Subject: High-vacuum pump for our bench coaters and leak testers

We build small vacuum chambers for laboratories and need a turbomolecular pump to hang under them, about 3,000 a year. Users work with air, nitrogen, argon and some helium. They need about 250 l/s of nitrogen at the inlet and a final pressure under 1e-8 mbar, with a small dry backing pump that holds only 0.5 mbar.

The inlet is ISO-K 100 (130 mm flange, 102 mm centring ring) and the backing line is KF16. Our controller gives three-phase 75 V at up to 1,020 Hz and 150 W. It reads one 30 kΩ NTC temperature sensor. Its cable has a six-way bayonet plug, MIL-DTL-26482 shell size 10, rated at 5 A a pin.

Under the bench there is 190 mm of height. Nothing on the pump, its flanges and sockets included, may reach further than 95 mm from its axis. One person fits it, so please keep it under 5.5 kg. It must run any way up.

Rooms are at 5 to 35 °C with a fan. For heavy gas loads, and when the inlet is baked at 80 °C, users can connect water at up to 4 bar through G1/8 fittings. Dusty processes need a way to feed in a little dry nitrogen.

People drop screws into chambers, so nothing thicker than 5 mm may reach the blades, and the guard must come out for cleaning. Operators will vent by hand while the pump is still turning, and sometimes air will rush in from the backing side. It must survive both. If the rotor ever bursts, the pieces stay inside. The inlet must arrive free of dust.

The maker is a precision metalworking firm with its own foundry. Assembly is by hand, and heat treatment and leak testing are bought in.

The designer's answer:

**What the flange and the controller settle**

The centring ring leaves a throat of about 100 mm, so the blade tips run at 99 mm diameter. A two-pole motor at 1,020 Hz turns at 61,200 rpm less slip, say 60,000 rpm. The tips then move at 6,283 rad/s × 0.0495 m = 311 m/s, which is the order of a nitrogen molecule's own speed. The longest blades, from radius 26 to 49.5, pull on their roots with ρω²(R² − r²)/2 = 98 MPa. 7075-T6 aluminium yields at about 500 MPa when cold, but the stress at the hub's bore, fatigue, and creep in a hot rotor must still be worked out before release.

The other load cases are air rushing in under the stators, a seized rotor, and mounting in any direction. I estimate 8.7 kJ in the rotor at speed. Its angular momentum is 2 × 8,700 / 6,283 = 2.8 N m s, so a stop in one millisecond puts 2.8 kN m into the housing.

**Working against 0.5 mbar**

Blades pump only while molecules cross between them without colliding. At 0.5 mbar the free path is about 0.13 mm, while the rotor's flattest blades stand 1.6 to 2.2 mm apart. An all-bladed rotor would stall at its lower end.

So eight bladed rows sit above three plain discs. The inlet row has 40 blades at 45°, the next rows lie at 40, 30 and 22°, and four rows at 16° build compression. Each plain disc drags gas along spiral channels, ten to a stator face, 6 mm wide and 1.8 mm deep. The running gaps are 0.3 mm over each disc and 0.4 mm under the upper two. Below the last disc a ring-shaped pan and a slot lead to the foreline.

**One rotor, split stators**

Separate rotor discs would allow whole stator rings. But each spindle is balanced to 0.13 g mm a plane, and a 50 g disc that settles 3 µm off centre uses that up. The rotor is therefore one forging, turned and then cut on five axes, and the stators come in halves from the side.

The 14 bladed halves are stamped from 0.3 mm stainless 304, with the blades bent up in the die. At 42,000 halves a year that pays for tools. The six drag halves are all alike, milled from 6061. Eight turned aluminium rings nest in one another and set the spacing, and the blades clear the stator sheets over them by 0.9 mm.

**Bearings that need no extra wires**

Magnetic bearings would need no grease, but three phases, earth and two sensor wires already fill the six pins. A ball bearing at the inlet would put grease on the chamber side, and its support would cross the throat. The rotor therefore overhangs two 608 hybrid bearings on the exhaust side, rated at 75,000 rpm.

The motor sits between them. Placed below both, with the bearings still 54 mm apart, its 32 mm over the windings would take the height from 172.5 to about 204 mm, past the limit.

The upper bearing locates the rotor with 0.03 mm of end play between its housing and a hardened cap. The lower one floats on a coil spring of 1.6 mm wire. Its rate is 70,000 × 1.6⁴ / (8 × 18.9³ × 3) = 2.8 N/mm, and 15 mm of compression gives 42 N. The spindle weighs about 7 N, so the bearings stay loaded any way up.

O-rings round the outer rings damp vibration, and metal stops the rings after 0.05 mm. If both bearings reach their stops in opposite directions, the rotor tilts by 0.1 in 54 mm. That moves the top blades sideways by 0.2 mm in a 0.6 mm gap, and a disc's rim by 0.09 mm in 0.3 mm.

The shaft is hardened stainless 420. The rotor is shrunk on with up to 0.035 mm and held by a nut. A graded shim under the bearing housing sets the drag gaps.

**Keeping the stators down when air rushes in**

Both the vent and the foreline open below the stator stack. I estimate that a full inrush lifts it with 470 N. Plain clamping by the envelope would depend on the sum of some twenty thicknesses. A nested wave spring of five turns takes up that scatter and presses with 1,170 N at 3 mm height.

For normal venting, one turn of the vent screw lifts its head 1 mm. The gland under it is then 2.15 mm high, the 1.5 mm O-ring lets go, and air enters through a 1.5 mm bleed.

**A housing that is also the cooler**

A stainless envelope would be the stronger one. Mine weighs about 1.2 kg in aluminium and would weigh 3.5 kg in steel, which takes the pump to 7 kg. Envelope and base are therefore gravity die cast in A356, which suits 3,000 a year. The process asks for draft, tapered fins that draw along the axis, and stock on every seat. The envelope has 36 fins.

For water, a stainless tube with two G1/8 ports is brazed up and cast into the base beside the motor. At 1 l/min, 150 W warms the water by 150 / 70 = 2 K. Drilled passages would need plugs, each a possible leak.

The foreline is a screwed-in stainless stub, 15.5 mm proud, so its KF16 rim is not soft aluminium. Six hardened dowels, unevenly spaced, let the envelope on one way only.

**Guard, cap and bought parts**

The inlet screen is 0.6 mm spring steel, domed, with hexagonal openings 4.4 mm across flats. Three lobes snap into a groove, and one is on a spring finger that the user draws back. A moulded polyethylene cap closes the inlet for shipping. A plug in the base can be exchanged for a nitrogen purge valve.

Motor, bearings, connector, thermistor, wave spring, seals and screws are bought. Even with 150 W at the shaft, the phase current is only 150 / (√3 × 75 × 0.6 × 0.8) = 2.4 A, against 5 A a pin.

**Building it from both ends**

1. The motor stator is shrunk into the base and wired while the room is empty. The connector is soldered outside, then drawn home.
2. The spindle is built on the bench and balanced in its own bearings. Nothing on it moves after that.
3. The shim is picked, and the spindle is lowered in and screwed from below. Spring, cup and bearing carrier close the bottom.
4. Drag halves, rings and stator halves go on from the bottom up, then the wave spring and envelope.
5. Fittings, leak test, screen and cap finish the pump.

**Against the customer's list**

- Nitrogen speed, 250 l/s: missed. The inlet annulus of 55.7 cm² admits 657 l/s, and I estimate that a third is caught: 210 to 220 l/s bare and about 180 l/s with the screen. It must be measured. With the screen in, 250 l/s would take 1 / (1/250 − 1/180 + 1/215) = 323 l/s bare, a catch of 323 / 657 = 49%, and I see no cheap way there: will 180 l/s do, or may the inlet grow beyond ISO-K 100?
- Under 1e-8 mbar at 0.5 mbar backing: to be tested with nitrogen, missed with helium. I estimate a nitrogen compression of 2e8. Helium (3e4) and hydrogen (3,500) are weak. With 0.5 mbar of helium behind the pump the inlet stays at 0.5 / 3e4 = 1.7e-5 mbar, a miss: can the backing pump hold helium under 3e-4 mbar, or must I add drag stages?
- Height: met, 172.5 mm of 190 with the cap on.
- Reach: met, 86 mm of 95 at the edge of the foreline's rim.
- Mass: met, 4.88 kg of 5.5.
- ISO-K 100, KF16, G1/8, plug and 30 kΩ sensor: met. The pin order must be checked against the controller.
- Water at 4 bar: to be tested at the brazed joints. The tube's wall sees only 0.4 × 2 / 1 = 0.8 MPa.
- Supply of 75 V and 150 W: the voltage is met by the motor's rating. At an efficiency of 0.8 the 150 W leave 120 W at the shaft, so full speed under gas load is to be tested.
- Any mounting direction: met, 42 N of preload against 7 N.
- Guard: met, 4.4 mm openings against 5 mm, and it lifts out.
- Nitrogen feed: met by the M10x1 port under the purge plug. The dosing valve is not included.
- Clean delivery: not shown yet. The cap keeps dust out of the inlet, but the foreline needs a cap too, and cleaning before closing must be laid down.
- Room temperature, 80 °C bake-out, and cooling by fan alone: to be tested.
- Venting at speed and inrush: to be tested. With all sizes at their limits a wave spring of three turns would give about 490 N, a thin margin over 470 N. The five turns, each bent just as far, still give 490 × 5 / 3 = 817 N, or 1.7 times the estimated lift. Before release the lift must be measured and the inrush test must be passed.
- Burst: to be tested. In a seizure four 6 mm dowels would see 2,800 / (4 × 0.0615) = 11.4 kN each, or 400 MPa in shear. That is too much for 304, and with the six M4 screws sharing the load it is still about 270 MPa. The six hardened dowels, 8 mm thick and 28 mm long, carry the 2.8 kN m alone: 2,800 / (6 × 0.061) = 7,650 N each, or 152 MPa in shear. They lean in their holes, 14 mm deep on either side, and press on them with 7,650 / (0.41 × 8 × 14) = 167 MPa. I estimate that A356 tears there at about 270 MPa even as cast, so the holes may give a little but should hold if all six share alike. But the envelope's holes are 8.3 mm wide, and the base's wall beside the dowels is in places only 2 to 3 mm thick. Both must be worked out, and also whether the envelope, 4 mm thick at its neck, stops the pieces. Before release the burst test must be passed.
- 3,000 a year: not costed. Cutting the rotor's blades takes about ten hours, or 30,000 machine hours a year. This is the bottleneck. In three shifts of some 2,000 hours a year it fills five five-axis machines to the last hour, so the maker must set aside or hire at least six.

One more compromise: the foreline stub engages only twelve turns, 0.75 diameters, because the wall ends there. It is set in thread lock.

design.py (build123d, millimetres) builds the pieces and their assembly, and ends with product, the parts list, where each made piece names the folder of its shop programs. Its other words: bodies: what moves as one, the first standing still; joins: how the copies of a body hold; joints: a tree, each at 0 in the pose drawn; after: joints that move first; holds_by: the pair that keeps a setting, or hand, or load; loose: taken away before the rest moves; flexible: thin and springy; stops: copies that meet at the end of a range; order: each copy with the way it comes from, and how far; show: about six seconds of the product at work; comes_out: pulls right out; along: threaded on before the wire is fixed; yearly: how many are made in a year; spec: the ratings, loads, sizes and flows of such a product; harnesses: wires and cables with their ends, holds and runs, cut to length; tolerances: datums, sizes and fits that matter, by piece. Part 1 of 2:

FILE: design.py
"""Compound turbomolecular pump: ISO-K 100 inlet, KF16 foreline, eight bladed and three drag stages."""
from itertools import accumulate
from math import atan2, cos, degrees, hypot, radians, sin, tan

from build123d import *


# Heights over the floor
SEAM = 60  # the envelope stands on the base's flange
DECK = 88  # rim on top of the base, datum of rotor and stator stack

# Screw holes
M4_CLEAR, M6_CLEAR = 4.5, 6.6
M3_HOLE, M4_HOLE = (2.5, 8, 3, 7), (3.3, 9.5, 4, 8.2)  # drill, depth, thread, depth

# Envelope; heights from its foot
ENV_H, RIM_R, RIM_H, WAIST_R, NECK_R = 111, 72, 8, 71, 57.5
FINS, FIN_FOOT, FIN_TOP, KNEE, VALLEY = 36, 37.5, (55.5, 79), (70, 55), (59.5, 49)  # pairs are radius and height
FIN_ROOT, FIN_DRAFT, FIN_TAPER = 7.5, 3.8, 4.5  # width at the root; degrees upward and outward
BAND_R, BAND_T, BAND_H, BAND_Z, BAND_PLAY = 70, 0.6, 22, 20.5, 0.5
BAND_HOLE = 4  # takes up the scatter of the cast girth
PAD_ANGLE, BAND_END, BAND_SCREW = 11, 12, 18  # degrees from the ports' axis
BAND_SCREWS = [BAND_SCREW, 180 - BAND_SCREW, 180 + BAND_SCREW, -BAND_SCREW]
FLANGE_R, FLANGE_T, RECESS_R, RECESS_H = 65, 12, 51.1, 4.5  # ISO-K 100, with play for the centring ring's 102 lip
CLAW_R, CLAW_H, RING_GROOVE_R, RING_GROOVE_Z = 62.5, 2, 1.5, 105.5  # ISO-K claw and retaining ring grooves
BORE_R, THROAT_R, SCREEN_GROOVE = 53.5, 50.1, (52, 0.8)
FORELINE_X, FORELINE_M, FORELINE_SEAT, VENT_X, VENT_M, VENT_SEAT = 69.5, 16, 22, 68, 8, 16  # spot faces

# Base; its own +x is the connector's axis
BASE_TURN, BASE_FLANGE_R, BASE_FLANGE_T, CORE_R, BASE_DRAFT = -28, 70, 3, 49, 2
UNDER = SEAM - BASE_FLANGE_T
LABEL_Z, PAD_Z, PAD_X, PAD_W, FLAT_Y = 23, 29, 66, 36, 55.5
BASE_OUTLINE = [(64.5, 0), (66.5, LABEL_Z), (67.5, UNDER)]
BASE_FINS = {0: 4, 19: 4, 37: 2.6, 53: 4, 70: 4, 104: 5, 122: 4, 140: 4, 160: 4, 180: 4}  # angle: width at the foot
GAP_TOPS = {0: PAD_Z, 104: PAD_Z, 122: LABEL_Z, 140: LABEL_Z, 160: LABEL_Z}  # gaps that end under the connector, the water ports and the label pad
SHORT_FIN, SHORT_FIN_R = 37, 58
PLUG_Z, PLUG_HOLE, PLUG_PITCH, PLUG_PLATE, PLUG_T, PLUG_SHELL, PLUG_L = 43.5, 13, 18.3, 24, 2, 15, 14  # MIL-DTL-26482 shell 10
PURGE_X, PURGE_Y, PURGE_Z, PURGE_M, PURGE_SEAT = 9, 52.5, 23.5, 10, 16.5
WATER_X, WATER_Y, WATER_Z, NICHE_Y, NICHE_R = -15, 60, 45, 53, 11
SCREW_R, SCREW_SEAT, SCREW_ANGLES = 61.5, 7.5, range(30, 360, 60)
SPIGOT_R, MAIN_GROOVE = BORE_R - 0.02, (51.6, 64, 67.4)
PIN_D, PIN_L, PIN_HOLE, PIN_R, PIN_ANGLES = 8, 28, 8.3, 61, (-165, -135, -16, 16, 135, 165)  # they alone hold the envelope if the rotor seizes
JACK_R, JACK_ANGLES, COVER_JACKS = 63, (-82, 82), (0, 180)  # M4 jacking threads that lift envelope and carrier
COVER_R, COVER_Z, COVER_T, COVER_GRIP, COVER_SCREW_R, COVER_ANGLES = 44, 9, 8, 4, 39, range(45, 360, 90)
ROOM_R, MOTOR_R, MOTOR_SHRINK, STACK_Z, STACK_H, WINDING_R, WINDING_H = 32.5, 24, 0.04, 46, 20, 20.5, 6
ROOF_R, HOUSING_ANGLES, SENSOR_ANGLE, EARTH_ANGLE = 28.5, range(60, 360, 120), 30, -30  # holes through the motor room's roof
PLUG_DEPTH, ROOF_THREAD = 35, 11.5
PAN_Z = 81  # floor of the ring in which the gas gathers under the last disc
EXHAUST, VENT_SLOT = (44, 12, 14), (49, 5, 9.5)  # slots in the deck: radius of the end, width, depth

# Wiring in the motor room, which is under the foreline's vacuum; points are in the base's frame
CONTACT_R, PLUG_BACK, SOLDER_CUP = 3.3, 4, (0.6, 0.9, 4)  # insert 10-6, size 20 contacts
CUP_SLEEVE, SENSOR_TAIL = (SOLDER_CUP[1], 1.15, 7), 2
LINER_R, LINER_BORE, LINER_L, LINER_FLARE = PLUG_HOLE / 2 - 0.1, 5, PLUG_DEPTH - PLUG_BACK - 0.5, 0.6
POST_ANGLES, POST_R, POST_L, POST_SLOT, POST_M, POST_PITCH, POST_THREAD = (-45, 45), 3, 24, 1, 4, 0.7, 8
TIE_DROP, TIE_R, TIE_SEAT, TIE_WAIST = 17, 2.2, 7, 11  # a post's waist: depth under the roof, radius, length without and with its flanks
LUG_R, LUG_L, LUG_T, LUG_BARREL, LOCK_T = 3.6, 11, 0.7, (0.8, 1.5, 5), 0.5
LEAD_R, FORK = 18.5, (21.5, -0.5, 30)  # the leads leave the winding on the connector's side and meet the earth wire at the fork
MOTOR_BUNDLE, MOTOR_WAY, MOTOR_LOOP, EARTH_WAY = 3.3, [(30, -2.3, 42.5), (25.5, -6, 41), (23, -16, 37)], (23.5, -9, 19), (24, 1.5, 40)
SENSOR_BUNDLE, SENSOR_WAY = 2, [(27.5, 3, PLUG_Z), (28, 5, 18), (24, 15, 18), (22.3, 17.8, 25)]
PHASE_AMPS, SENSOR_AMPS = 2.4, 0.001  # 150 W at 75 V, power factor 0.6, efficiency 0.8

# Cast-in water loop
PORT_AF, PORT_L, PORT_PITCH, PORT_HOLE = 17, 16, 0.907, (8.8, 10, 9.73, 8.5)  # G1/8 port, ISO 1179-1
PORT_CHAMFER = [(8.2, 0), (10.2, -1.2)]
TUBE_D, TUBE_WALL, TUBE_BEND, TUBE_LEG, TUBE_END, TUBE_SOCKET = 6, 1, 9, 9, 7, 4
TUBE_Y = WATER_Y - PORT_L + TUBE_SOCKET
TUBE_RUN = [(90, TUBE_LEG), (-90, 2 * (TUBE_Y - TUBE_END - 2 * TUBE_BEND)), (-90, TUBE_LEG), (90, TUBE_END)]  # each bend and the straight after it

# Screwed fittings, all of pitch 1, each over an O-ring of 1.5 cord
GLAND_W, GLAND_H = 2, 1.15
KF_R, KF_RECESS_R, KF_RECESS_H, KF_RIM, KF_TAPER = 15, 8.6, 2.5, 3, 15  # KF16
STUB_L, STUB_R, STUB_BORE, STUB_THREAD, STUB_SOCKET = 15.5, 9.5, 12, 15.5, 8
VENT_HEAD, VENT_THREAD, VENT_KEY, VENT_SOCKET, BLEED_D, BLEED_Z = (7, 4.5), 14, 5, 2.5, 1.5, -2.2
PURGE_HEAD, PURGE_THREAD, PURGE_SLOT = (7.7, 3.8), 15, 1.5

# Spindle; heights over the floor
BEARING_R, BEARING_W, SHAFT_R, UPPER_Z, LOWER_Z = 11, 7, 4, 75, 21
SEAT_R, LIP_R, END_PLAY, DAMPER_R, DAMPER_W, DAMPERS = 11.05, 9.5, 0.03, 12.3, 2, (1.8, 5.2)  # the upper bearing locates the rotor both ways
HOUSING_R, HOUSING_H, PILOT_R, PILOT_L, PILOT_PLAY, BEARING_CAP_T = 32.5, 8.5, 23, 3.5, 0.01, 4
SHIM_BORE, SHIM_T = PILOT_R + 0.3, 0.5  # picked from 0.3 to 0.7 to set the gap over the drag discs
HOUSING_TOP = UPPER_Z + BEARING_W
SHIM_Z = HOUSING_TOP - HOUSING_H - SHIM_T
ROTOR_SEAT_R, ROTOR_SEAT_L, COLLAR_R, SHAFT_END, CENTRE = 6, 26, 8.7, 13, (1, 1.7)
SHRINK = 0.035  # on the diameter; a rotor at 120 C and a shaft from liquid nitrogen gain 0.049
NOSE_R, NOSE_L, NOSE_GROOVE = 9, 14, 6  # the groove keeps the discs' pull off the nose, which stays tight on the shaft at speed
THREAD_END, JOURNAL_END = LOWER_Z - 0.6, LOWER_Z + 1.4  # the relief lies between them; a full turn of thread centres the washer
STUD_VENT_D, STUD_VENT_L = 2, 14  # lets the air out of the rotor's bore
CAGE_R, CAGE_Z, CAGE_H, SLEEVE_R, SLEEVE_BORE, CAGE_SHRINK = 12.2, 43, 26, 6, SHAFT_R + 0.005, 0.02
WAIST_ENDS, SHAFT_WAIST, SLEEVE_RELIEF = (CAGE_Z - 3, CAGE_Z + CAGE_H + 2), SHAFT_R - 0.05, SHAFT_R + 0.15  # the cage closes the sleeve's bore by 0.02 here
SPRING_D, SPRING_WIRE, SPRING_Z, SPRING_L, CUP_ROOM = 20.5, 1.6, 7.5, 11, 1  # the lower bearing floats on its spring

# Drag stages; heights from the deck
DRAG_STAGES, DRAG_H, DRAG_BORE, HUB_R, DISC_R, DISC_T, GAP_OVER, GAP_UNDER = 3, 7.3, 26, 22, 47, 2, 0.3, 0.4
CHANNELS, CHANNEL_W, CHANNEL_H, CHANNEL = 10, 6, 1.8, [(47, 0), (35, 50), (22.5, 100)]  # radius and angle of three points on its arc
DRAG_RIM = (GAP_UNDER + DISC_T + GAP_OVER) / 2
DISC_TOPS = [i * DRAG_H + DRAG_RIM - GAP_OVER for i in range(DRAG_STAGES)]
ROTOR_FOOT = DISC_TOPS[0] - DISC_T

# Bladed stages, from the bottom up; heights from the deck. Steep rows for speed over short, flat ones for compression: 220 l/s of nitrogen without the screen
TIP_R, BLADE_T, BLADE_EDGE, BLADE_GAP = 49.5, 0.5, 0.2, 0.9  # at 60,000 rpm, 310 m/s at the tips and 100 MPa at the roots
INLET_ROW, HUB_RING_R, CAVITY_R, CAVITY_H = (3.5, 26, 45, 40), 21, 15, 36  # a row: height, root radius, blade angle, blades
BLADES = 32  # in each row under the inlet row
ROWS = [(*row, BLADES) for row in [(2.7, 39.5, 16)] * 4 + [(2.7, 36, 22), (3.5, 32.5, 30), (3.5, 29, 40)]] + [INLET_ROW]
LOWER_STATOR, UPPER_STATOR = (30, 36, 32, 21), (HUB_R + 1, 26, 28, 38)  # bore and root radius, blades a half, angle
LOWER_STAGES, UPPER_STAGES = 4, 3
SHEET, WEB, RELIEF, BEND_R, BEND_K, VANE_R, STATOR_R = 0.3, 0.8, 0.4, 0.3, 0.38, 48.4, 50
TAB_R, TAB_W, TAB_ANGLES = 51.8, 6, range(15, 180, 30)
FOOT_SPACER, LOW_SPACER, HIGH_SPACER, SPACER_EDGE, STACK_R, WAVE_H = 3.1, 5.9, 8.2, 0.3, BORE_R - 0.05, 3
NEST_R, NEST_H, SKIRT_R = 52, 1.5, 52.05  # each spacer's skirt goes round a stator and over the land under it
SPACERS = [FOOT_SPACER] + [LOW_SPACER] * LOWER_STAGES + [HIGH_SPACER] * (UPPER_STAGES - 1) + [LOW_SPACER]
SPACER_Z = list(accumulate([h + SHEET for h in SPACERS[:-1]], initial=DRAG_STAGES * DRAG_H))
STATOR_Z = [z - SHEET for z in SPACER_Z[1:]]
STACK_TOP, ROTOR_TOP = SPACER_Z[-1] + SPACERS[-1], 74.5
ROW_TOPS = [z - BLADE_GAP for z in STATOR_Z] + [ROTOR_TOP]
BALANCE_Z, BALANCE_ANGLES, BALANCE_HOLE = (DISC_TOPS[-1] + 2.8, ROW_TOPS[-2] + 2.5), range(0, 360, 45), (2.5, 5.5, 3, 4.5)  # two planes of M3 holes

# Inlet screen and shipping cap
SCREEN_R, SCREEN_T, DOME_R, DOME_H, MESH_R, MESH_PITCH, MESH_WEB = 50.8, 0.6, 210, 4.4, 47, 5, 0.6
LOBE_R, LOBE_HALF, LOBE_ANGLES = 51.8, 3, range(0, 360, 120)  # three lobes lie in the groove; the first is on a spring finger
FINGER_R, FINGER_SLOT, FINGER_ARC, EYE_R, EYE_D = 48.8, 1.2, 30, 50, 1.2  # 10 N at the eye draws it clear
CAP_R, CAP_T, CAP_DEPTH, CAP_BOSS_R = 64, 1.5, 4, 42
CAP_RIBS, RIB_R, RIB_SQUEEZE = 12, 0.8, 0.3


def polar(r, angle):
    return r * cos(radians(angle)), r * sin(radians(angle))


def slope(run, angle):
    return run * tan(radians(angle))


def groove(r, floor, start, end):
    return [(r, start), (floor, start), (floor, end), (r, end)]


def damper_grooves(z):
    return [p for at in DAMPERS for p in groove(SEAT_R, DAMPER_R, z + at - DAMPER_W / 2, z + at + DAMPER_W / 2)]


def threaded_end(m, length):
    """From the tip to the shoulder at z = 0: chamfer, thread, relief, land for the O-ring."""
    return [(m / 2 - 0.7, -length), (m / 2, 0.7 - length), *groove(m / 2, m / 2 - 0.7, -3.2, -1.2), (m / 2, 0)]


def turned(outline):
    with BuildPart() as part:
        with BuildSketch(Plane.XZ):
            Polygon(*outline, align=None)
        revolve(axis=Axis.Z)
    return part.part


def drilled(d, depth, thread=None, thread_depth=0):
    """The room of a drilled or tapped hole, from z = 0 down."""
    mouth = [(d / 2, -thread_depth), (thread / 2, -thread_depth), (thread / 2, 0.1)] if thread else [(d / 2, 0.1)]
    return turned([(0, 0.1), (0, -depth - slope(d / 2, 20)), (d / 2, -depth), *mouth])


def port(m, seat, depth):
    """The room of a spot face at z = 0, an O-ring gland and a hole."""
    return turned([(0, -depth), (m / 2, -depth), (m / 2, -GLAND_H), (m / 2 + GLAND_W, -GLAND_H), (m / 2 + GLAND_W, 0), (seat / 2, 0), (seat / 2, 6), (0, 6)])


def facing(angle, r, z, aside=0):
    """A place at radius r whose z axis points outward."""
    return Rot(Z=angle) * Pos(r, aside, z) * Rot(Y=90)


LEDGE = ENV_H - RECESS_H - SCREEN_GROOVE[1]
SHOULDER = DECK - SEAM + STACK_TOP + WAVE_H
ENV_BORE = [(BORE_R + 0.8, 0), (BORE_R, 2), (BORE_R, SHOULDER), (THROAT_R, SHOULDER)]
ENV_MOUTH = [(RECESS_R + 0.5, ENV_H), (RECESS_R, ENV_H - 0.5)]
ENV_OUTLINE = [(RIM_R - 0.8, 0), (RIM_R, 0.8), (RIM_R, RIM_H), (WAIST_R, RIM_H + 1), (WAIST_R, FIN_FOOT), VALLEY, (NECK_R, FIN_TOP[1])]
BASE_BORE = [(COVER_R + 0.5, 0), (COVER_R + 0.5, COVER_Z), (ROOM_R + 2.7, COVER_Z), (ROOM_R + 2.7, COVER_Z + 1.5), (ROOM_R, COVER_Z + 1.5), (ROOM_R, STACK_Z),
             (MOTOR_R + 0.3, STACK_Z), (MOTOR_R, STACK_Z + 0.6), (MOTOR_R, STACK_Z + STACK_H), (PILOT_R, STACK_Z + STACK_H), (PILOT_R, SHIM_Z)]
BASE_PAN = [(THROAT_R, DECK), (THROAT_R, PAN_Z), (HOUSING_R + 0.5, PAN_Z), (HOUSING_R + 0.5, SHIM_Z)]
BASE_NEST = [(NEST_R, DECK), (NEST_R, DECK - NEST_H - 0.5), (SPIGOT_R - 0.5, DECK - NEST_H - 0.5), (SPIGOT_R, DECK - NEST_H - 1)]
PLUG_AT, PURGE_AT = facing(0, PAD_X, PLUG_Z), facing(-90, PURGE_Y, PURGE_Z, PURGE_X)
EARTH_AT, SENSOR_AT = [Rot(Z=a) * Pos(ROOF_R, 0, STACK_Z) * Rot(Z=90) for a in (EARTH_ANGLE, SENSOR_ANGLE)]
HOUSING_SCREWS, PINS = [polar(ROOF_R, a) for a in HOUSING_ANGLES], [polar(PIN_R, a) for a in PIN_ANGLES]
ON_BASE, FLIP = Rot(Z=BASE_TURN), Rot(X=180)
LUG_AT = Pos(EARTH_AT.position) * Rot(Z=90) * FLIP
POSTS = [Rot(Z=a) * Pos(ROOF_R, 0, STACK_Z) for a in POST_ANGLES]
CONTACTS = {pin: Pos(*polar(CONTACT_R, 60 - 60 * i), -PLUG_BACK) for i, pin in enumerate("ABCDEF")}  # clockwise, seen on the pins
PLUG_SCREWS = GridLocations(PLUG_PITCH, PLUG_PITCH, 2, 2).locations
WATER_PORTS = [facing(90 * side, WATER_Y, WATER_Z, -side * WATER_X) for side in (-1, 1)]


def envelope_body():
    """The cast outside up to the flange: fins, valleys, band recesses."""
    flank = Plane((NECK_R, FIN_ROOT / 2, FIN_FOOT), z_dir=(slope(1, FIN_TAPER), 1, slope(1, FIN_DRAFT)))
    with BuildPart() as fin:
        with BuildSketch(Plane.XZ):
            Polygon((FIN_TOP[0], FIN_FOOT), (WAIST_R - 0.1, FIN_FOOT), KNEE, FIN_TOP, align=None)
        extrude(amount=FIN_ROOT, dir=(0, 1, 0))
        split(bisect_by=flank, keep=Keep.BOTTOM)
        mirror(about=Plane.XZ)
        fillet([e for e in fin.edges() if e.center().X > NECK_R and e.center().Z > FIN_FOOT + 1], 0.7)
    with BuildPart() as recess:
        with BuildSketch(Plane.XZ), Locations((BAND_R + 2, BAND_Z)):
            Rectangle(4, BAND_H + 2 * BAND_PLAY)
        revolve(axis=Axis.Z, revolution_arc=180 - 2 * PAD_ANGLE)
    with BuildPart() as part:
        add(turned([(0, 0), *ENV_OUTLINE, (NECK_R, ENV_H), (0, ENV_H)]), rotation=(0, 0, 180 / FINS))
        with PolarLocations(0, FINS):
            add(fin.part)
        fillet(part.edges(Select.NEW).filter_by_position(Axis.Z, VALLEY[1], ENV_H), 1.5)
        with PolarLocations(0, 2, PAD_ANGLE):
            add(recess.part, mode=Mode.SUBTRACT)
    return part.part


def make_envelope():
    back = ENV_H - FLANGE_T
    with BuildPart() as part:
        add(envelope_body())
        add(turned([(0, back + CLAW_H), (CLAW_R, back + CLAW_H), (CLAW_R, back), (FLANGE_R, back), (FLANGE_R, ENV_H - 0.5), (FLANGE_R - 0.5, ENV_H), (0, ENV_H)]))
        with Locations((0, 0, RING_GROOVE_Z)):
            Torus(FLANGE_R, RING_GROOVE_R, mode=Mode.SUBTRACT)
        add(turned([(0, 0), *ENV_BORE, (THROAT_R, LEDGE), *groove(RECESS_R, SCREEN_GROOVE[0], LEDGE, ENV_H - RECESS_H)[1:], *ENV_MOUTH[::-1], (0, ENV_H)]), mode=Mode.SUBTRACT)
        with Locations(facing(180, FORELINE_X, BAND_Z)):
            add(port(FORELINE_M, FORELINE_SEAT, 20), mode=Mode.SUBTRACT)
        with Locations(facing(0, VENT_X, BAND_Z)):
            add(port(VENT_M, VENT_SEAT, 20), mode=Mode.SUBTRACT)
        with Locations([facing(a, BAND_R, BAND_Z) for a in BAND_SCREWS]):
            add(drilled(*M3_HOLE), mode=Mode.SUBTRACT)
        with Locations([Pos(polar(SCREW_R, a + BASE_TURN)) * FLIP for a in SCREW_ANGLES]):
            add(drilled(*M4_HOLE), mode=Mode.SUBTRACT)
        with Locations([ON_BASE * Pos(pin) * FLIP for pin in PINS]):
            add(drilled(PIN_HOLE, PIN_L / 2 + 1), mode=Mode.SUBTRACT)
    return part.part


def fin_gap(a, b):
    """The drafted room between the base's fins at angles a and b."""
    top = GAP_TOPS.get(a, UNDER)
    with BuildPart() as part:
        for z in (0, top):
            grow, corners = slope(z, BASE_DRAFT), []
            for angle, side in ((a, 1), (b, -1)):
                flank = side * (BASE_FINS[angle] / 2 + grow)
                floor = (FLAT_Y + grow - flank * cos(radians(angle))) / sin(radians(angle)) if a < 90 < b else CORE_R + grow
                corners += [Vector(r, flank).rotate(Axis.Z, angle) for r in (floor, 80)[::side]]
            with BuildSketch(Plane.XY.offset(z)) as section:
                Polygon(*corners, align=None)
                fillet(section.vertices(), 2)
        loft(ruled=True)
    return part.part


def base_body():
    """The cast outside under the flange: fins, flats, label pad, connector pad."""
    with BuildPart() as gaps:
        add([fin_gap(a, b) for a, b in zip(BASE_FINS, list(BASE_FINS)[1:])])
        with BuildSketch(Plane.XZ.rotated((0, 0, SHORT_FIN))):
            Polygon((SHORT_FIN_R, 0), (80, 0), (80, UNDER), (BASE_OUTLINE[-1][0] + 0.5, UNDER), align=None)
        extrude(amount=5, both=True)
    with BuildPart() as part:
        add(turned([(0, 0), *BASE_OUTLINE, (0, UNDER)]))
        fillet(part.edges().sort_by(Axis.Z)[0], 2)
        add([gaps.part, gaps.part.mirror(Plane.XZ)], mode=Mode.SUBTRACT)
        with BuildSketch(Plane.YZ.offset(CORE_R)), Locations((0, PAD_Z)):
            Trapezoid(PAD_W, UNDER - PAD_Z, 90 + BASE_DRAFT, align=(Align.CENTER, Align.MIN))
        extrude(amount=PAD_X - CORE_R)
    return part.part


def water_niches():
    """The pockets, open to the rear, in which the hexagons of the water ports stand."""
    with BuildPart() as part:
        with BuildSketch(Plane.XZ.offset(NICHE_Y)), Locations((WATER_X + NICHE_R, WATER_Z)):
            RectangleRounded(50, 2 * NICHE_R, 6, align=(Align.MAX, Align.CENTER))
        extrude(amount=16, taper=-BASE_DRAFT)
    return [part.part, part.part.mirror(Plane.XZ)]


def make_base():
    with BuildPart() as part:
        add(base_body())
        with Locations((PAD_X, 0, UNDER)):
            Box(5, 2 * PAD_W, UNDER - PAD_Z + 1, align=(Align.MIN, Align.CENTER, Align.MAX), mode=Mode.SUBTRACT)
        add(turned([(0, UNDER), (BASE_FLANGE_R, UNDER), (BASE_FLANGE_R, SEAM), (SPIGOT_R, SEAM), *groove(SPIGOT_R, *MAIN_GROOVE), *BASE_NEST[::-1], (0, DECK)]))
        add([*water_niches(), water_loop()], mode=Mode.SUBTRACT)
        add(turned([(0, 0), *BASE_BORE, *BASE_PAN[::-1], (0, DECK)]), mode=Mode.SUBTRACT)
        for angle, (r, width, depth) in ((180, EXHAUST), (0, VENT_SLOT)):
            with BuildSketch(Plane.XY.offset(DECK).rotated((0, 0, angle - BASE_TURN))):
                SlotCenterPoint((BORE_R, 0), (r, 0), width)
            extrude(amount=-depth, mode=Mode.SUBTRACT)
        with Locations(PLUG_AT):
            add([port(PLUG_HOLE, PLUG_PLATE, 5), drilled(PLUG_HOLE, PLUG_DEPTH)], mode=Mode.SUBTRACT)
            with Locations(PLUG_SCREWS):
                add(drilled(*M3_HOLE), mode=Mode.SUBTRACT)
        with Locations(PURGE_AT):
            add([port(PURGE_M, PURGE_SEAT, PURGE_THREAD + 2), drilled(PURGE_M - 1, 28)], mode=Mode.SUBTRACT)
        with Locations([polar(SCREW_R, a) for a in SCREW_ANGLES]):
            add(turned([(0, 0), (SCREW_SEAT / 2, 0), (SCREW_SEAT / 2, UNDER), (M4_CLEAR / 2, UNDER), (M4_CLEAR / 2, SEAM), (0, SEAM)]), mode=Mode.SUBTRACT)
        with Locations([Pos(*polar(COVER_SCREW_R, a), COVER_Z) * FLIP for a in COVER_ANGLES]):
            add(drilled(*M4_HOLE), mode=Mode.SUBTRACT)
        with Locations([(*screw, SHIM_Z) for screw in HOUSING_SCREWS]):
            Hole(M4_CLEAR / 2)
        with Locations(EARTH_AT, SENSOR_AT, *POSTS):
            Hole(M4_HOLE[0] / 2)
        with Locations(EARTH_AT, *POSTS):
            Hole(M4_HOLE[2] / 2, ROOF_THREAD)
        with Locations([(*polar(JACK_R, a), SEAM) for a in JACK_ANGLES]):
            Hole(M4_HOLE[2] / 2, BASE_FLANGE_T)
        with Locations([(*pin, SEAM) for pin in PINS]):
            add(drilled(PIN_D - 0.2, PIN_L / 2 + 1, PIN_D, PIN_L / 2), mode=Mode.SUBTRACT)
    return part.part


def tube_path():
    with BuildLine() as path:
        leg = Line((WATER_X, -TUBE_Y), (WATER_X, TUBE_END - TUBE_Y))
        for angle, length in TUBE_RUN:
            bend = JernArc(leg @ 1, leg % 1, TUBE_BEND, angle)
            leg = Line(bend @ 1, bend @ 1 + (bend % 1) * length)
    return path.wire()


def make_water_tube(hollow=True):
    with BuildPart() as part:
        with BuildSketch(Plane.XZ.offset(TUBE_Y)), Locations((WATER_X, 0)):
            Circle(TUBE_D / 2)
            if hollow:
                Circle(TUBE_D / 2 - TUBE_WALL, mode=Mode.SUBTRACT)
        sweep(path=tube_path())
    return part.part


def make_water_port(hollow=True):
    with BuildPart() as part:
        with BuildSketch():
            RegularPolygon(PORT_AF / 2, 6, major_radius=False)
        extrude(amount=-PORT_L)
        if hollow:
            add(turned([*PORT_CHAMFER, (PORT_AF, 0)]), mode=Mode.SUBTRACT)
            add([drilled(*PORT_HOLE), drilled(TUBE_D - 2 * TUBE_WALL, PORT_L), Pos(Z=-PORT_L) * ring(0, TUBE_D / 2, TUBE_SOCKET)], mode=Mode.SUBTRACT)
    return part.part


def water_loop():
    """The room that tube and ports take in the base."""
    return Pos(Z=WATER_Z) * make_water_tube(False) + [place * make_water_port(False) for place in WATER_PORTS]


def rotor_grooves():
    """Floor radius, bottom and top of each groove between two discs."""
    tops = [top - DISC_T for top in DISC_TOPS[1:]] + [top - row[0] for top, row in zip(ROW_TOPS, ROWS)]
    return list(zip([HUB_R] * DRAG_STAGES + [LOWER_STATOR[0] - 1] * LOWER_STAGES + [HUB_R] * UPPER_STAGES, DISC_TOPS + ROW_TOPS, tops))


def blade_chord(height, angle):
    return (height + BLADE_T / cos(radians(angle)) - 2 * BLADE_EDGE) / tan(radians(angle))


def blade_row(height, root, angle, count):
    """The top edges, at z = 0, lead: the rotor turns anticlockwise seen from the inlet."""
    chord = blade_chord(height, angle)
    with BuildPart() as part:
        with BuildSketch(Plane.YZ.offset(root - 1)), Locations((0, -height / 2)):
            Rectangle(2 * chord, BLADE_T, rotation=angle)
            Rectangle(chord, height, mode=Mode.INTERSECT)
        extrude(amount=TIP_R)
        Cylinder(TIP_R, 4 * height, rotation=(0, 0, 180), mode=Mode.INTERSECT)
    return PolarLocations(0, count) * part.part


def make_rotor():
    rims = [DISC_R] * DRAG_STAGES + [row[1] for row in ROWS]
    outline = [(0, ROTOR_FOOT), (DISC_R, ROTOR_FOOT)]
    for (floor, bottom, top), below, above in zip(rotor_grooves(), rims, rims[1:]):
        outline += [(below, bottom), (floor, bottom), (floor, top), (above, top)]
    outline += [(rims[-1], ROTOR_TOP), (HUB_RING_R, ROTOR_TOP), (HUB_RING_R, ROTOR_TOP + 1), (CAVITY_R + 1, ROTOR_TOP + 1),
                (CAVITY_R, ROTOR_TOP), (CAVITY_R, ROTOR_TOP - CAVITY_H), (0, ROTOR_TOP - CAVITY_H)]
    with BuildPart() as part:
        add(turned(outline))
        with BuildSketch(Plane.XZ), Locations((NOSE_R + NOSE_GROOVE / 2, ROTOR_FOOT)):
            SlotOverall(2 * NOSE_L, NOSE_GROOVE, rotation=90)
        revolve(axis=Axis.Z, mode=Mode.SUBTRACT)
        with Locations([facing(a, HUB_R, z) for z in BALANCE_Z for a in BALANCE_ANGLES]):
            add(drilled(*BALANCE_HOLE), mode=Mode.SUBTRACT)
        with Locations(Pos(Z=ROTOR_FOOT) * FLIP):
            add(drilled(2 * ROTOR_SEAT_R - 0.3, ROTOR_SEAT_L + 2, 2 * ROTOR_SEAT_R, ROTOR_SEAT_L + 1), mode=Mode.SUBTRACT)
        Hole(M6_CLEAR / 2)
        add([Pos(Z=top) * blade for top, row in zip(ROW_TOPS, ROWS) for blade in blade_row(*row)], clean=False)
    return part.part


def vane_outline(root, count):
    """One stator blade in the flat; it is sheared along these points and stays fast between the last and the first."""
    return [(-VANE_R, WEB / 2), *[(-r, slope(r, 180 / count) - WEB / 2) for r in (VANE_R, root)], (-root, WEB / 2)]


def vane_reliefs(root, count):
    """The slots that free the ends of a blade and reach past its bend."""
    _, (tip, wide), foot, (_, fast) = vane_outline(root, count)
    return [[(x, fast - SHEET / 2), (x + RELIEF, fast - SHEET / 2), (x + RELIEF, y), (x, y)] for x, y in ((tip - RELIEF, wide), foot)]


def stator_half(bore, root, count, angle):
    """Its blades rise clockwise, against those of the rotor."""
    flat, allowance = vane_outline(root, count)[::-1], radians(angle) * (BEND_R + BEND_K * SHEET)
    hinge = Axis((0, WEB / 2, SHEET + BEND_R), (1, 0, 0))
    with BuildPart() as leaf:
        with BuildSketch():
            Polygon(*[(x, max(y - allowance, WEB / 2)) for x, y in flat], align=None)
        extrude(amount=SHEET)
    with BuildPart() as vane:
        revolve(leaf.faces().sort_by(Axis.Y)[0], hinge, angle)
        add(leaf.part.rotate(hinge, angle))
    with BuildPart() as part:
        with BuildSketch():
            Circle(STATOR_R)
            Circle(bore, mode=Mode.SUBTRACT)
            split(bisect_by=Plane.XZ, keep=Keep.BOTTOM)
            with Locations([Rot(Z=a) * Pos(TAB_R, 0) for a in TAB_ANGLES]):
                Rectangle(TAB_R - VANE_R, TAB_W, align=(Align.MAX, Align.CENTER))
            with PolarLocations(0, count, angular_range=-180):
                for outline in (flat, *vane_reliefs(root, count)):
                    Polygon(*outline, align=None, mode=Mode.SUBTRACT)
        extrude(amount=SHEET)
        with PolarLocations(0, count, angular_range=-180):
            add(vane.part)
    return part.part


def make_lower_stator():
    return stator_half(*LOWER_STATOR)


def make_upper_stator():
    return stator_half(*UPPER_STATOR)


def ring(inner, outer, height):
    return turned([(inner, 0), (outer, 0), (outer, height), (inner, height)])


def spacer_outlines(height, skirt=NEST_H, r=STACK_R):
    """The outside from the top down, and the inside from the skirt up."""
    step = height - NEST_H
    return ([(NEST_R, height), (NEST_R, step), (r - SPACER_EDGE, step), (r, step - SPACER_EDGE), (r, -skirt)],
            [(SKIRT_R + SPACER_EDGE, -skirt), (SKIRT_R, SPACER_EDGE - skirt), (SKIRT_R, 0), (THROAT_R, 0), (THROAT_R, height)])


LOW_RING, HIGH_RING = spacer_outlines(LOW_SPACER), spacer_outlines(HIGH_SPACER)
FOOT_RING = spacer_outlines(FOOT_SPACER, SPACER_Z[0] + NEST_H, SPIGOT_R)


def make_foot_spacer():
    """Its long skirt holds the drag stators' halves together and centres the stack on the base."""
    return turned(sum(FOOT_RING, []))


def make_low_spacer():
    return turned(sum(LOW_RING, []))


def make_high_spacer():
    return turned(sum(HIGH_RING, []))


def channel_arc():
    return Edge.make_three_point_arc(*[polar(*point) for point in CHANNEL])


def make_drag_stator():
    """Half a ring, the same either way up. The discs drag the gas inward along the upper channels and outward along the lower ones."""
    with BuildPart() as rooms:
        with BuildSketch(Plane.XY.offset(DRAG_H / 2)), PolarLocations(0, CHANNELS):
            SlotArc(channel_arc(), CHANNEL_W)
        extrude(amount=DRAG_RIM + CHANNEL_H, dir=(0, 0, -1))
        add(Pos(Z=DRAG_H / 2) * ring(0, THROAT_R, -DRAG_RIM))
    with BuildPart() as part:
        Cylinder(NEST_R, DRAG_H)
        Hole(DRAG_BORE)
        add([rooms.part, FLIP * rooms.part], mode=Mode.SUBTRACT)
        split(bisect_by=Plane.YZ)
    return part.part


SEAT_TOP, HUB_FLOOR, PRESS_R = DECK + ROTOR_FOOT + ROTOR_SEAT_L, DECK + ROTOR_TOP - CAVITY_H, ROTOR_SEAT_R + SHRINK / 2
SHAFT = [(r, z - SHAFT_END) for r, z in [
    (2.3, SHAFT_END), (3, SHAFT_END + 0.7), (3, THREAD_END), (2.3, THREAD_END), (2.3, JOURNAL_END), (SHAFT_R - 0.3, JOURNAL_END), (SHAFT_R, JOURNAL_END + 0.3),
    (SHAFT_R, HOUSING_TOP), (SLEEVE_R, HOUSING_TOP), (SLEEVE_R, HOUSING_TOP + 0.8), (COLLAR_R, HOUSING_TOP + 0.8),
    (COLLAR_R, DECK + ROTOR_FOOT), (PRESS_R, DECK + ROTOR_FOOT), (PRESS_R, SEAT_TOP - 1.5), (ROTOR_SEAT_R - 0.5, SEAT_TOP)]]
WAIST = [(r, z - SHAFT_END) for r, z in groove(SHAFT_R, SHAFT_WAIST, *WAIST_ENDS)]
STUD = [(r, z - SHAFT_END) for r, z in [(3, SEAT_TOP), *groove(3, 2.3, HUB_FLOOR - 2, HUB_FLOOR), (3, HUB_FLOOR + 7.8), (2.3, HUB_FLOOR + 8.5)]]
SLEEVE_L, COLLAR_Z = UPPER_Z - LOWER_Z - BEARING_W, CAGE_Z + CAGE_H - LOWER_Z - BEARING_W
SLEEVE = [(SLEEVE_R - 0.4, 0), (SLEEVE_R + CAGE_SHRINK, 1), (SLEEVE_R + CAGE_SHRINK, COLLAR_Z), (7.5, COLLAR_Z), (7.5, SLEEVE_L - 3), (SLEEVE_R - 0.4, SLEEVE_L)]
SLEEVE_CHAMBER = [(r, z - LOWER_Z - BEARING_W) for r, z in groove(SLEEVE_BORE, SLEEVE_RELIEF, *WAIST_ENDS)]
HOUSING = [(PILOT_R - 0.5, -PILOT_L), (PILOT_R - PILOT_PLAY, 0.5 - PILOT_L), (PILOT_R - PILOT_PLAY, 0), (HOUSING_R, 0), (HOUSING_R, HOUSING_H)]
HOUSING_RECESS, HOUSING_LIP = [(WINDING_R + 1, -PILOT_L), (WINDING_R + 1, 0), (LIP_R, 0)], HOUSING_H - BEARING_W - END_PLAY
HOUSING_BORE = [(SEAT_R + 0.3, HOUSING_H), (SEAT_R, HOUSING_H - 0.3), (SEAT_R, HOUSING_LIP), (LIP_R, HOUSING_LIP)]
CUP_L = LOWER_Z - SPRING_Z - CUP_ROOM
CUP_FLANGE = LOWER_Z - SPRING_Z - SPRING_L
CUP = [(8, -CUP_L), (8.4, 0.4 - CUP_L), (8.4, -CUP_FLANGE), (BEARING_R - 0.05, -CUP_FLANGE), (BEARING_R - 0.05, 0)]
CUP_BORE = [(LIP_R, 0), (LIP_R, -0.8), (7, -0.8), (7, -10)]
BOSS_H = LOWER_Z + BEARING_W + 1 - COVER_Z
CARRIER = [(COVER_R - 0.5, -COVER_T), (COVER_R, 0.5 - COVER_T), (COVER_R, 0), (ROOM_R - PILOT_PLAY, 0), (ROOM_R - PILOT_PLAY, 4), (ROOM_R - 0.5, 5), (16, 5), (16, BOSS_H - 0.5), (15.5, BOSS_H)]
CARRIER_BORE = [(SEAT_R + 0.4, BOSS_H), (SEAT_R, BOSS_H - 0.8), (SEAT_R, SPRING_Z - COVER_Z)]
STUB = [(FORELINE_SEAT / 2 - 0.2, 0), (FORELINE_SEAT / 2 - 0.2, 3), (STUB_R, 3), (STUB_R, STUB_L - KF_RIM - slope(KF_R - STUB_R, KF_TAPER)), (KF_R, STUB_L - KF_RIM),
        (KF_R, STUB_L - 0.3), (KF_R - 0.3, STUB_L)]


def make_shaft():
    top = STUD[-1][1]
    with BuildPart() as part:
        add(turned([(0, CENTRE[1]), (CENTRE[0], 0), *SHAFT[:7], *WAIST, *SHAFT[7:], *STUD, (0, top)]))
        add(Pos(Z=top) * drilled(STUD_VENT_D, STUD_VENT_L + 1.5), mode=Mode.SUBTRACT)
        with Locations(facing(90, 0, top - STUD_VENT_L)):
            Hole(BLEED_D / 2)
    return part.part


def make_motor_sleeve():
    return turned([(SLEEVE_BORE, 0), *SLEEVE, (SLEEVE_BORE, SLEEVE_L), *SLEEVE_CHAMBER[::-1]])


def with_housing_holes(body, d):
    with BuildPart() as part:
        add(body)
        with Locations(HOUSING_SCREWS):
            Hole(d / 2)
    return part.part


def make_bearing_housing():
    bore = [*HOUSING_BORE[:2], *damper_grooves(HOUSING_H - BEARING_W)[::-1], *HOUSING_BORE[2:]]
    return with_housing_holes(turned([*HOUSING, *bore, *HOUSING_RECESS[::-1]]), M4_CLEAR)


def make_bearing_cap():
    """The preload holds the upper bearing against its hardened face."""
    return with_housing_holes(ring(LIP_R, HOUSING_R, BEARING_CAP_T), M4_HOLE[2])


def make_shim():
    return with_housing_holes(ring(SHIM_BORE, HOUSING_R, SHIM_T), M4_CLEAR)


def make_preload_cup():
    return turned([(0, -CUP_L), *CUP, *CUP_BORE, (0, CUP_BORE[-1][1])])


def make_bearing_carrier():
    with BuildPart() as part:
        add(turned([(0, -COVER_T), *CARRIER, *CARRIER_BORE[:2], *damper_grooves(LOWER_Z - COVER_Z)[::-1], CARRIER_BORE[2], (0, SPRING_Z - COVER_Z)]))
        with Locations([Pos(*polar(COVER_SCREW_R, a), -COVER_T) * FLIP for a in COVER_ANGLES]):
            CounterBoreHole(M4_CLEAR / 2, SCREW_SEAT / 2, COVER_T - COVER_GRIP)
        with Locations([polar(COVER_SCREW_R, a) for a in COVER_JACKS]):
            Hole(M4_HOLE[2] / 2)
    return part.part


def hex_socket(flats, top, depth):
    with BuildPart() as part:
        with BuildSketch(Plane.XY.offset(top)):
            RegularPolygon(flats / 2, 6, major_radius=False)
        extrude(amount=-depth)
    return part.part


def make_foreline_stub():
    floor = STUB_L - KF_RECESS_H
    with BuildPart() as part:
        add(turned([(STUB_BORE / 2, -STUB_THREAD), *threaded_end(FORELINE_M, STUB_THREAD), *STUB, (KF_RECESS_R, STUB_L), (KF_RECESS_R, floor), (STUB_BORE / 2, floor)]))
        add(hex_socket(STUB_BORE, floor, STUB_SOCKET), mode=Mode.SUBTRACT)  # for the key that tightens it
    return part.part


def plug_outline(m, length, head):
    r, height = head
    return [*threaded_end(m, length), (r, 0), (r, height - 0.4), (r - 0.4, height)]


def make_vent_screw():
    with BuildPart() as part:
        add(turned([(0, -VENT_THREAD), *plug_outline(VENT_M, VENT_THREAD, VENT_HEAD), (0, VENT_HEAD[1])]))
        add([hex_socket(VENT_KEY, VENT_HEAD[1], VENT_SOCKET), Pos(Z=VENT_HEAD[1]) * drilled(VENT_KEY, VENT_SOCKET + 0.5)], mode=Mode.SUBTRACT)
        with Locations(Pos(Z=-VENT_THREAD) * FLIP, facing(0, VENT_M / 2, BLEED_Z)):  # bleed passage
            add(drilled(BLEED_D, VENT_THREAD + BLEED_Z), mode=Mode.SUBTRACT)
    return part.part


def make_purge_plug():
    with BuildPart() as part:
        add(turned([(0, -PURGE_THREAD), *plug_outline(PURGE_M, PURGE_THREAD, PURGE_HEAD), (0, PURGE_HEAD[1])]))
        with Locations((0, 0, PURGE_HEAD[1])):
            Box(PURGE_SLOT, PURGE_SEAT, 2 * PURGE_SLOT, mode=Mode.SUBTRACT)
    return part.part


LINER = [(LINER_R - 0.2, 0), (LINER_R, 0.5), (LINER_R, LINER_L)]
LINER_MOUTH = [(LINER_BORE + LINER_FLARE, 0), (LINER_BORE, 2 * LINER_FLARE), (LINER_BORE, LINER_L)]
POST_TIP, POST_RELIEF = [(POST_M / 2 - 0.5, -POST_THREAD), (POST_M / 2, 0.5 - POST_THREAD)], (POST_M / 2 - 0.5, -1.5, 0)
POST = [(POST_R, 0), (POST_R, TIE_DROP - TIE_WAIST / 2), (TIE_R, TIE_DROP - TIE_SEAT / 2), (TIE_R, TIE_DROP + TIE_SEAT / 2), (POST_R, TIE_DROP + TIE_WAIST / 2),
        (POST_R, POST_L - 0.5), (POST_R - 0.5, POST_L)]


def make_lead_liner():
    """It keeps the solder cups off the wall of the lead hole and the wires off its edge; the hole's end and the connector shut it in."""
    return turned([*LINER, *LINER_MOUTH[::-1]])


def make_tie_post():
    """A tie in its waist holds a loop of the leads at the wall, away from the shaft, the carrier and the housing screws."""
    with BuildPart() as part:
        add(turned([(0, -POST_THREAD), *POST_TIP, *groove(POST_M / 2, *POST_RELIEF)[:3], *POST, (0, POST_L)]))
        with Locations((0, 0, POST_L)):
            Box(POST_SLOT, 3 * POST_R, 2 * POST_SLOT, mode=Mode.SUBTRACT)
    return part.part


def make_name_band():
    with BuildPart() as part:
        with BuildSketch(Plane.XZ.rotated((0, 0, BAND_END))), Locations((BAND_R + BAND_T / 2, 0)):
            Rectangle(BAND_T, BAND_H)
        revolve(axis=Axis.Z, revolution_arc=180 - 2 * BAND_END)
        with Locations([facing(a, BAND_R + 1, 0) for a in BAND_SCREWS[:2]]):
            Hole(BAND_HOLE / 2, 2)
    return part.part


MESH_CELL = [polar((MESH_PITCH - MESH_WEB) / 2 / cos(radians(30)), a) for a in range(30, 360, 60)]


def mesh_holes():
    """The cells keep clear of the finger's slot."""
    cells = [((i + j % 2 / 2) * MESH_PITCH, j * MESH_PITCH * cos(radians(30))) for j in range(-12, 13) for i in range(-12, 13)]
    return [(x, y) for x, y in cells if hypot(x, y) <= MESH_R - 3 * (-LOBE_HALF - 5 < degrees(atan2(y, x)) < FINGER_ARC + 5)]


def screen_rim():
    """Radius, first and last angle of each arc; straight lines join them."""
    arcs = [arc for a in LOBE_ANGLES for arc in ((LOBE_R, a - LOBE_HALF, a + LOBE_HALF), (SCREEN_R, a + LOBE_HALF, a + LOBE_ANGLES.step - LOBE_HALF - 1))]
    return arcs + [(FINGER_R - FINGER_SLOT, -LOBE_HALF - 1, FINGER_ARC), (FINGER_R, FINGER_ARC, -LOBE_HALF)]


def under_dome(skin=0):
    """All that lies under the screen, grown by skin."""
    with BuildPart() as part:
        with BuildSketch(Plane.XZ) as section:
            with Locations((0, DOME_H - DOME_R)):
                Circle(DOME_R + skin)
            with Locations((0, skin)):
                Rectangle(FLANGE_R, 20, align=(Align.MIN, Align.MAX))
            Rectangle(FLANGE_R, 30, align=(Align.MIN, Align.CENTER), mode=Mode.INTERSECT)
            fillet(section.vertices().filter_by_position(Axis.X, 1, SCREEN_R), 5 - skin)
        revolve(axis=Axis.Z)
    return part.part


def make_inlet_screen():
    """Domed away from the rotor, it bears 60 N in the middle."""
    arcs = [Edge.make_three_point_arc(*[polar(r, a) for a in (first, (first + last) / 2, last)]) for r, first, last in screen_rim()]
    rim = Wire(arcs + [Edge.make_line(a @ 1, b @ 0) for a, b in zip(arcs, arcs[1:] + arcs)])
    holes = [Pos(cell) * Wire.make_polygon(MESH_CELL) for cell in mesh_holes()] + [Pos(EYE_R, 0) * Wire.make_circle(EYE_D / 2)]
    with BuildPart() as part:
        extrude(Pos(Z=-1) * Face(rim, holes), 2 * DOME_H, dir=(0, 0, 1), clean=False)
        add(under_dome(SCREEN_T) - under_dome(), clean=False, mode=Mode.INTERSECT)
    return part.part

def make_shipping_cap():
    """A flat brim, a trough whose ribbed outer wall grips the inlet's recess, and a raised middle."""
    grip, floor = RECESS_R - 0.1, CAP_T - CAP_DEPTH
    with BuildPart() as part:
        with BuildSketch(Plane.XZ) as section:
            Polygon((0, 0), (CAP_BOSS_R - CAP_T, 0), (CAP_BOSS_R - CAP_T + 1, -CAP_DEPTH), (grip - 0.6, -CAP_DEPTH), (grip, -2.5), (grip, 0), (CAP_R, 0), (CAP_R, CAP_T),
                    (grip - CAP_T + 0.2, CAP_T), (grip - CAP_T - 0.2, floor), (CAP_BOSS_R + 0.7, floor), (CAP_BOSS_R - 0.3, CAP_T), (0, CAP_T), align=None)
            fillet([v for v in section.vertices() if v.X > 0 and (v.X < grip or v.Y > 0)], 0.8)
        revolve(axis=Axis.Z)
        with PolarLocations(RECESS_R + RIB_SQUEEZE - RIB_R, CAP_RIBS, 180 / CAP_RIBS):
            add(turned([(0, 0.5 - CAP_DEPTH), (RIB_R - 0.6, 0.5 - CAP_DEPTH), (RIB_R, -2), (RIB_R, 0), (0, 0)]), rotation=(0, 0, 180))
        with Locations((0, 0, CAP_T + 0.2)):
            Torus(1.4, 0.6, mode=Mode.SUBTRACT)  # dimple round the gate
    return part.part


# Bought parts
NUT_H, WASHER_T = 5.2, 1.6
SPRING_WASHER = [(3.2, 0.4), (7, 0), (7, 1.5), (3.2, 1.9)]  # as tightened; 2 high when free


def make_screw(d, length, head, height, key, crown):
    with BuildPart() as part:
        add(turned([(0, -length), (d / 2, -length), (d / 2, 0), (head / 2, 0), (head / 2, height), (0, height)]))
        fillet(part.edges().sort_by(Axis.Z)[-1], crown)
        add(hex_socket(key, height, height / 2), mode=Mode.SUBTRACT)
    return part.part


def make_o_ring(bore, cord):
    with BuildPart() as part:
        Torus((bore + cord) / 2, cord / 2)
    return part.part


def make_wave_spring(waves=9, turns=5, strip=0.5):
    """It presses the stator stack from the envelope's shoulder onto the deck, and holds it there when air rushes in from the foreline."""
    solid = turns * strip  # the nested turns are drawn as one
    middle = (WAVE_H - solid) / 2
    rims = [Edge.make_spline([Vector(*polar(r, a), middle + (middle + 0.1) * cos(radians(waves * a))) for a in range(0, 360, 10)], periodic=True) for r in (THROAT_R + 0.4, BORE_R - 0.5)]
    return Solid.extrude(Face.make_surface_from_curves(*rims), (0, 0, solid))


def make_nut():
    with BuildPart() as part:
        add(hex_socket(10, NUT_H, NUT_H))
        Hole(3)
    return part.part


def make_balance_screw():
    with BuildPart() as part:
        add(ring(0, 1.5, -3))
        add(hex_socket(1.5, 0, 1.2), mode=Mode.SUBTRACT)
    return part.part


def make_earth_lug():
    inner, outer, length = LUG_BARREL
    with BuildPart() as part:
        with BuildSketch():
            Circle(LUG_R)
            Rectangle(LUG_L - length + 1, 2 * outer - 0.4, align=(Align.MIN, Align.CENTER))
            Circle(2.15, mode=Mode.SUBTRACT)
        extrude(amount=LUG_T)
        with Locations(facing(0, LUG_L - length, outer)):
            add(ring(inner, outer, length))
    return part.part


def make_motor_stator():
    # Laminations and slots are drawn solid
    with BuildPart() as part:
        add(ring(CAGE_R + 0.4, MOTOR_R + MOTOR_SHRINK, STACK_H))
        add(Pos(Z=-WINDING_H) * ring(CAGE_R + 1.3, WINDING_R, STACK_H + 2 * WINDING_H))  # potted end windings
    return part.part


def make_thermistor():
    with BuildPart() as part:
        add([ring(0, 1.6, 25), ring(0, 1.3, -SENSOR_TAIL)])  # probe and the sleeve that takes its leads past the hole's edge
    return part.part


def make_connector():
    with BuildPart() as part:
        with BuildSketch():
            RectangleRounded(PLUG_PLATE, PLUG_PLATE, 2)
            with Locations(PLUG_SCREWS):
                Circle(1.6, mode=Mode.SUBTRACT)
        extrude(amount=PLUG_T)
        add(turned([(0, -PLUG_BACK), (PLUG_HOLE / 2 - 0.2, -PLUG_BACK), (PLUG_HOLE / 2 - 0.2, 0), (PLUG_SHELL / 2, 0), (PLUG_SHELL / 2, PLUG_L), (6.3, PLUG_L), (6.3, 4), (0, 4)]))
        with Locations(*CONTACTS.values()):
            add([ring(0, 0.5, PLUG_BACK + PLUG_L - 2), FLIP * ring(*SOLDER_CUP)])  # pins and their cups
        with Locations([facing(a, PLUG_SHELL / 2, PLUG_L - 2.5) for a in (60, 180, 300)]):
            Cylinder(1, 2)  # bayonet studs
    return part.part


FORELINE, VENT = facing(180, FORELINE_X, SEAM + BAND_Z), facing(0, VENT_X, SEAM + BAND_Z)
IN_GLAND = Pos(Z=-GLAND_H / 2)

if __name__ == "__main__":
    lower, upper, low, high = make_lower_stator(), make_upper_stator(), make_low_spacer(), make_high_spacer()
    drag, band, nut = make_drag_stator(), make_name_band(), make_nut()
    m4, m3, button = make_screw(4, 10, 7, 4, 3, 0.4), make_screw(3, 8, 5.5, 3, 2.5, 0.3), make_screw(3, 6, 5.7, 1.65, 2, 1.4)
    assembly = Compound(children=[
        ON_BASE * make_base(),  # Base-1
        ON_BASE * Pos(Z=WATER_Z) * make_water_tube(),  # Water tube-1
        *[ON_BASE * place * make_water_port() for place in WATER_PORTS],  # Water port
        Pos(Z=SEAM) * make_envelope(),  # Envelope-1
        Pos(Z=DECK) * make_rotor(),  # Rotor-1
        Pos(Z=SHAFT_END) * make_shaft(),  # Shaft-1
        Pos(Z=HUB_FLOOR) * turned(SPRING_WASHER),  # Rotor spring washer-1
        Pos(Z=HUB_FLOOR + SPRING_WASHER[-1][1]) * nut,  # Rotor nut-1
        *[facing(0, HUB_R - 0.1, DECK + z) * make_balance_screw() for z in BALANCE_Z],  # Balance screw, thread lock
        Pos(Z=LOWER_Z + BEARING_W) * make_motor_sleeve(),  # Motor sleeve-1
        Pos(Z=CAGE_Z) * ring(SLEEVE_R, CAGE_R, CAGE_H),  # Motor cage-1
        ON_BASE * Pos(Z=STACK_Z) * make_motor_stator(),  # Motor stator-1
        ON_BASE * LUG_AT * make_earth_lug(),  # Earth lug-1
        ON_BASE * LUG_AT * Pos(Z=LUG_T) * ring(2.15, 3.5, LOCK_T),  # Earth lock washer-1
        ON_BASE * LUG_AT * Pos(Z=LUG_T + LOCK_T) * m4,  # Earth screw-1
        *[ON_BASE * place * FLIP * make_tie_post() for place in POSTS],  # Tie post
        ON_BASE * PLUG_AT * Pos(Z=-PLUG_DEPTH) * make_lead_liner(),  # Lead liner-1
        ON_BASE * SENSOR_AT * make_thermistor(),  # Thermistor-1
        ON_BASE * Pos(Z=SHIM_Z) * make_shim(),  # Shim-1
        ON_BASE * Pos(Z=SHIM_Z + SHIM_T) * make_bearing_housing(),  # Bearing housing-1
        ON_BASE * Pos(Z=HOUSING_TOP) * make_bearing_cap(),  # Bearing cap-1
        *[ON_BASE * Pos(*screw, STACK_Z) * FLIP * make_screw(4, 40, 7, 4, 3, 0.4) for screw in HOUSING_SCREWS],  # Housing screw, thread lock
        *[Pos(Z=z) * ring(SHAFT_R, 6.25, BEARING_W) for z in (UPPER_Z, LOWER_Z)],  # Bearing inner ring
        *[Pos(Z=z) * ring(6.55, BEARING_R, BEARING_W) for z in (UPPER_Z, LOWER_Z)],  # Bearing outer ring
        *[Pos(Z=z + at) * make_o_ring(22, 1.5) for z in (UPPER_Z, LOWER_Z) for at in DAMPERS],  # Damping ring
        Pos(Z=LOWER_Z - WASHER_T) * ring(3.2, 6, WASHER_T),  # Shaft washer-1
        Pos(Z=LOWER_Z - WASHER_T - NUT_H) * nut,  # Shaft nut, thread lock-1
        Pos(Z=LOWER_Z) * make_preload_cup(),  # Preload cup-1
        Pos(Z=SPRING_Z) * ring(SPRING_D / 2 - SPRING_WIRE, SPRING_D / 2, SPRING_L),  # Preload spring-1
        ON_BASE * Pos(Z=COVER_Z) * make_bearing_carrier(),  # Bearing carrier-1
        Pos(Z=COVER_Z + 0.75) * make_o_ring(2 * ROOM_R, 2),  # Carrier O-ring-1
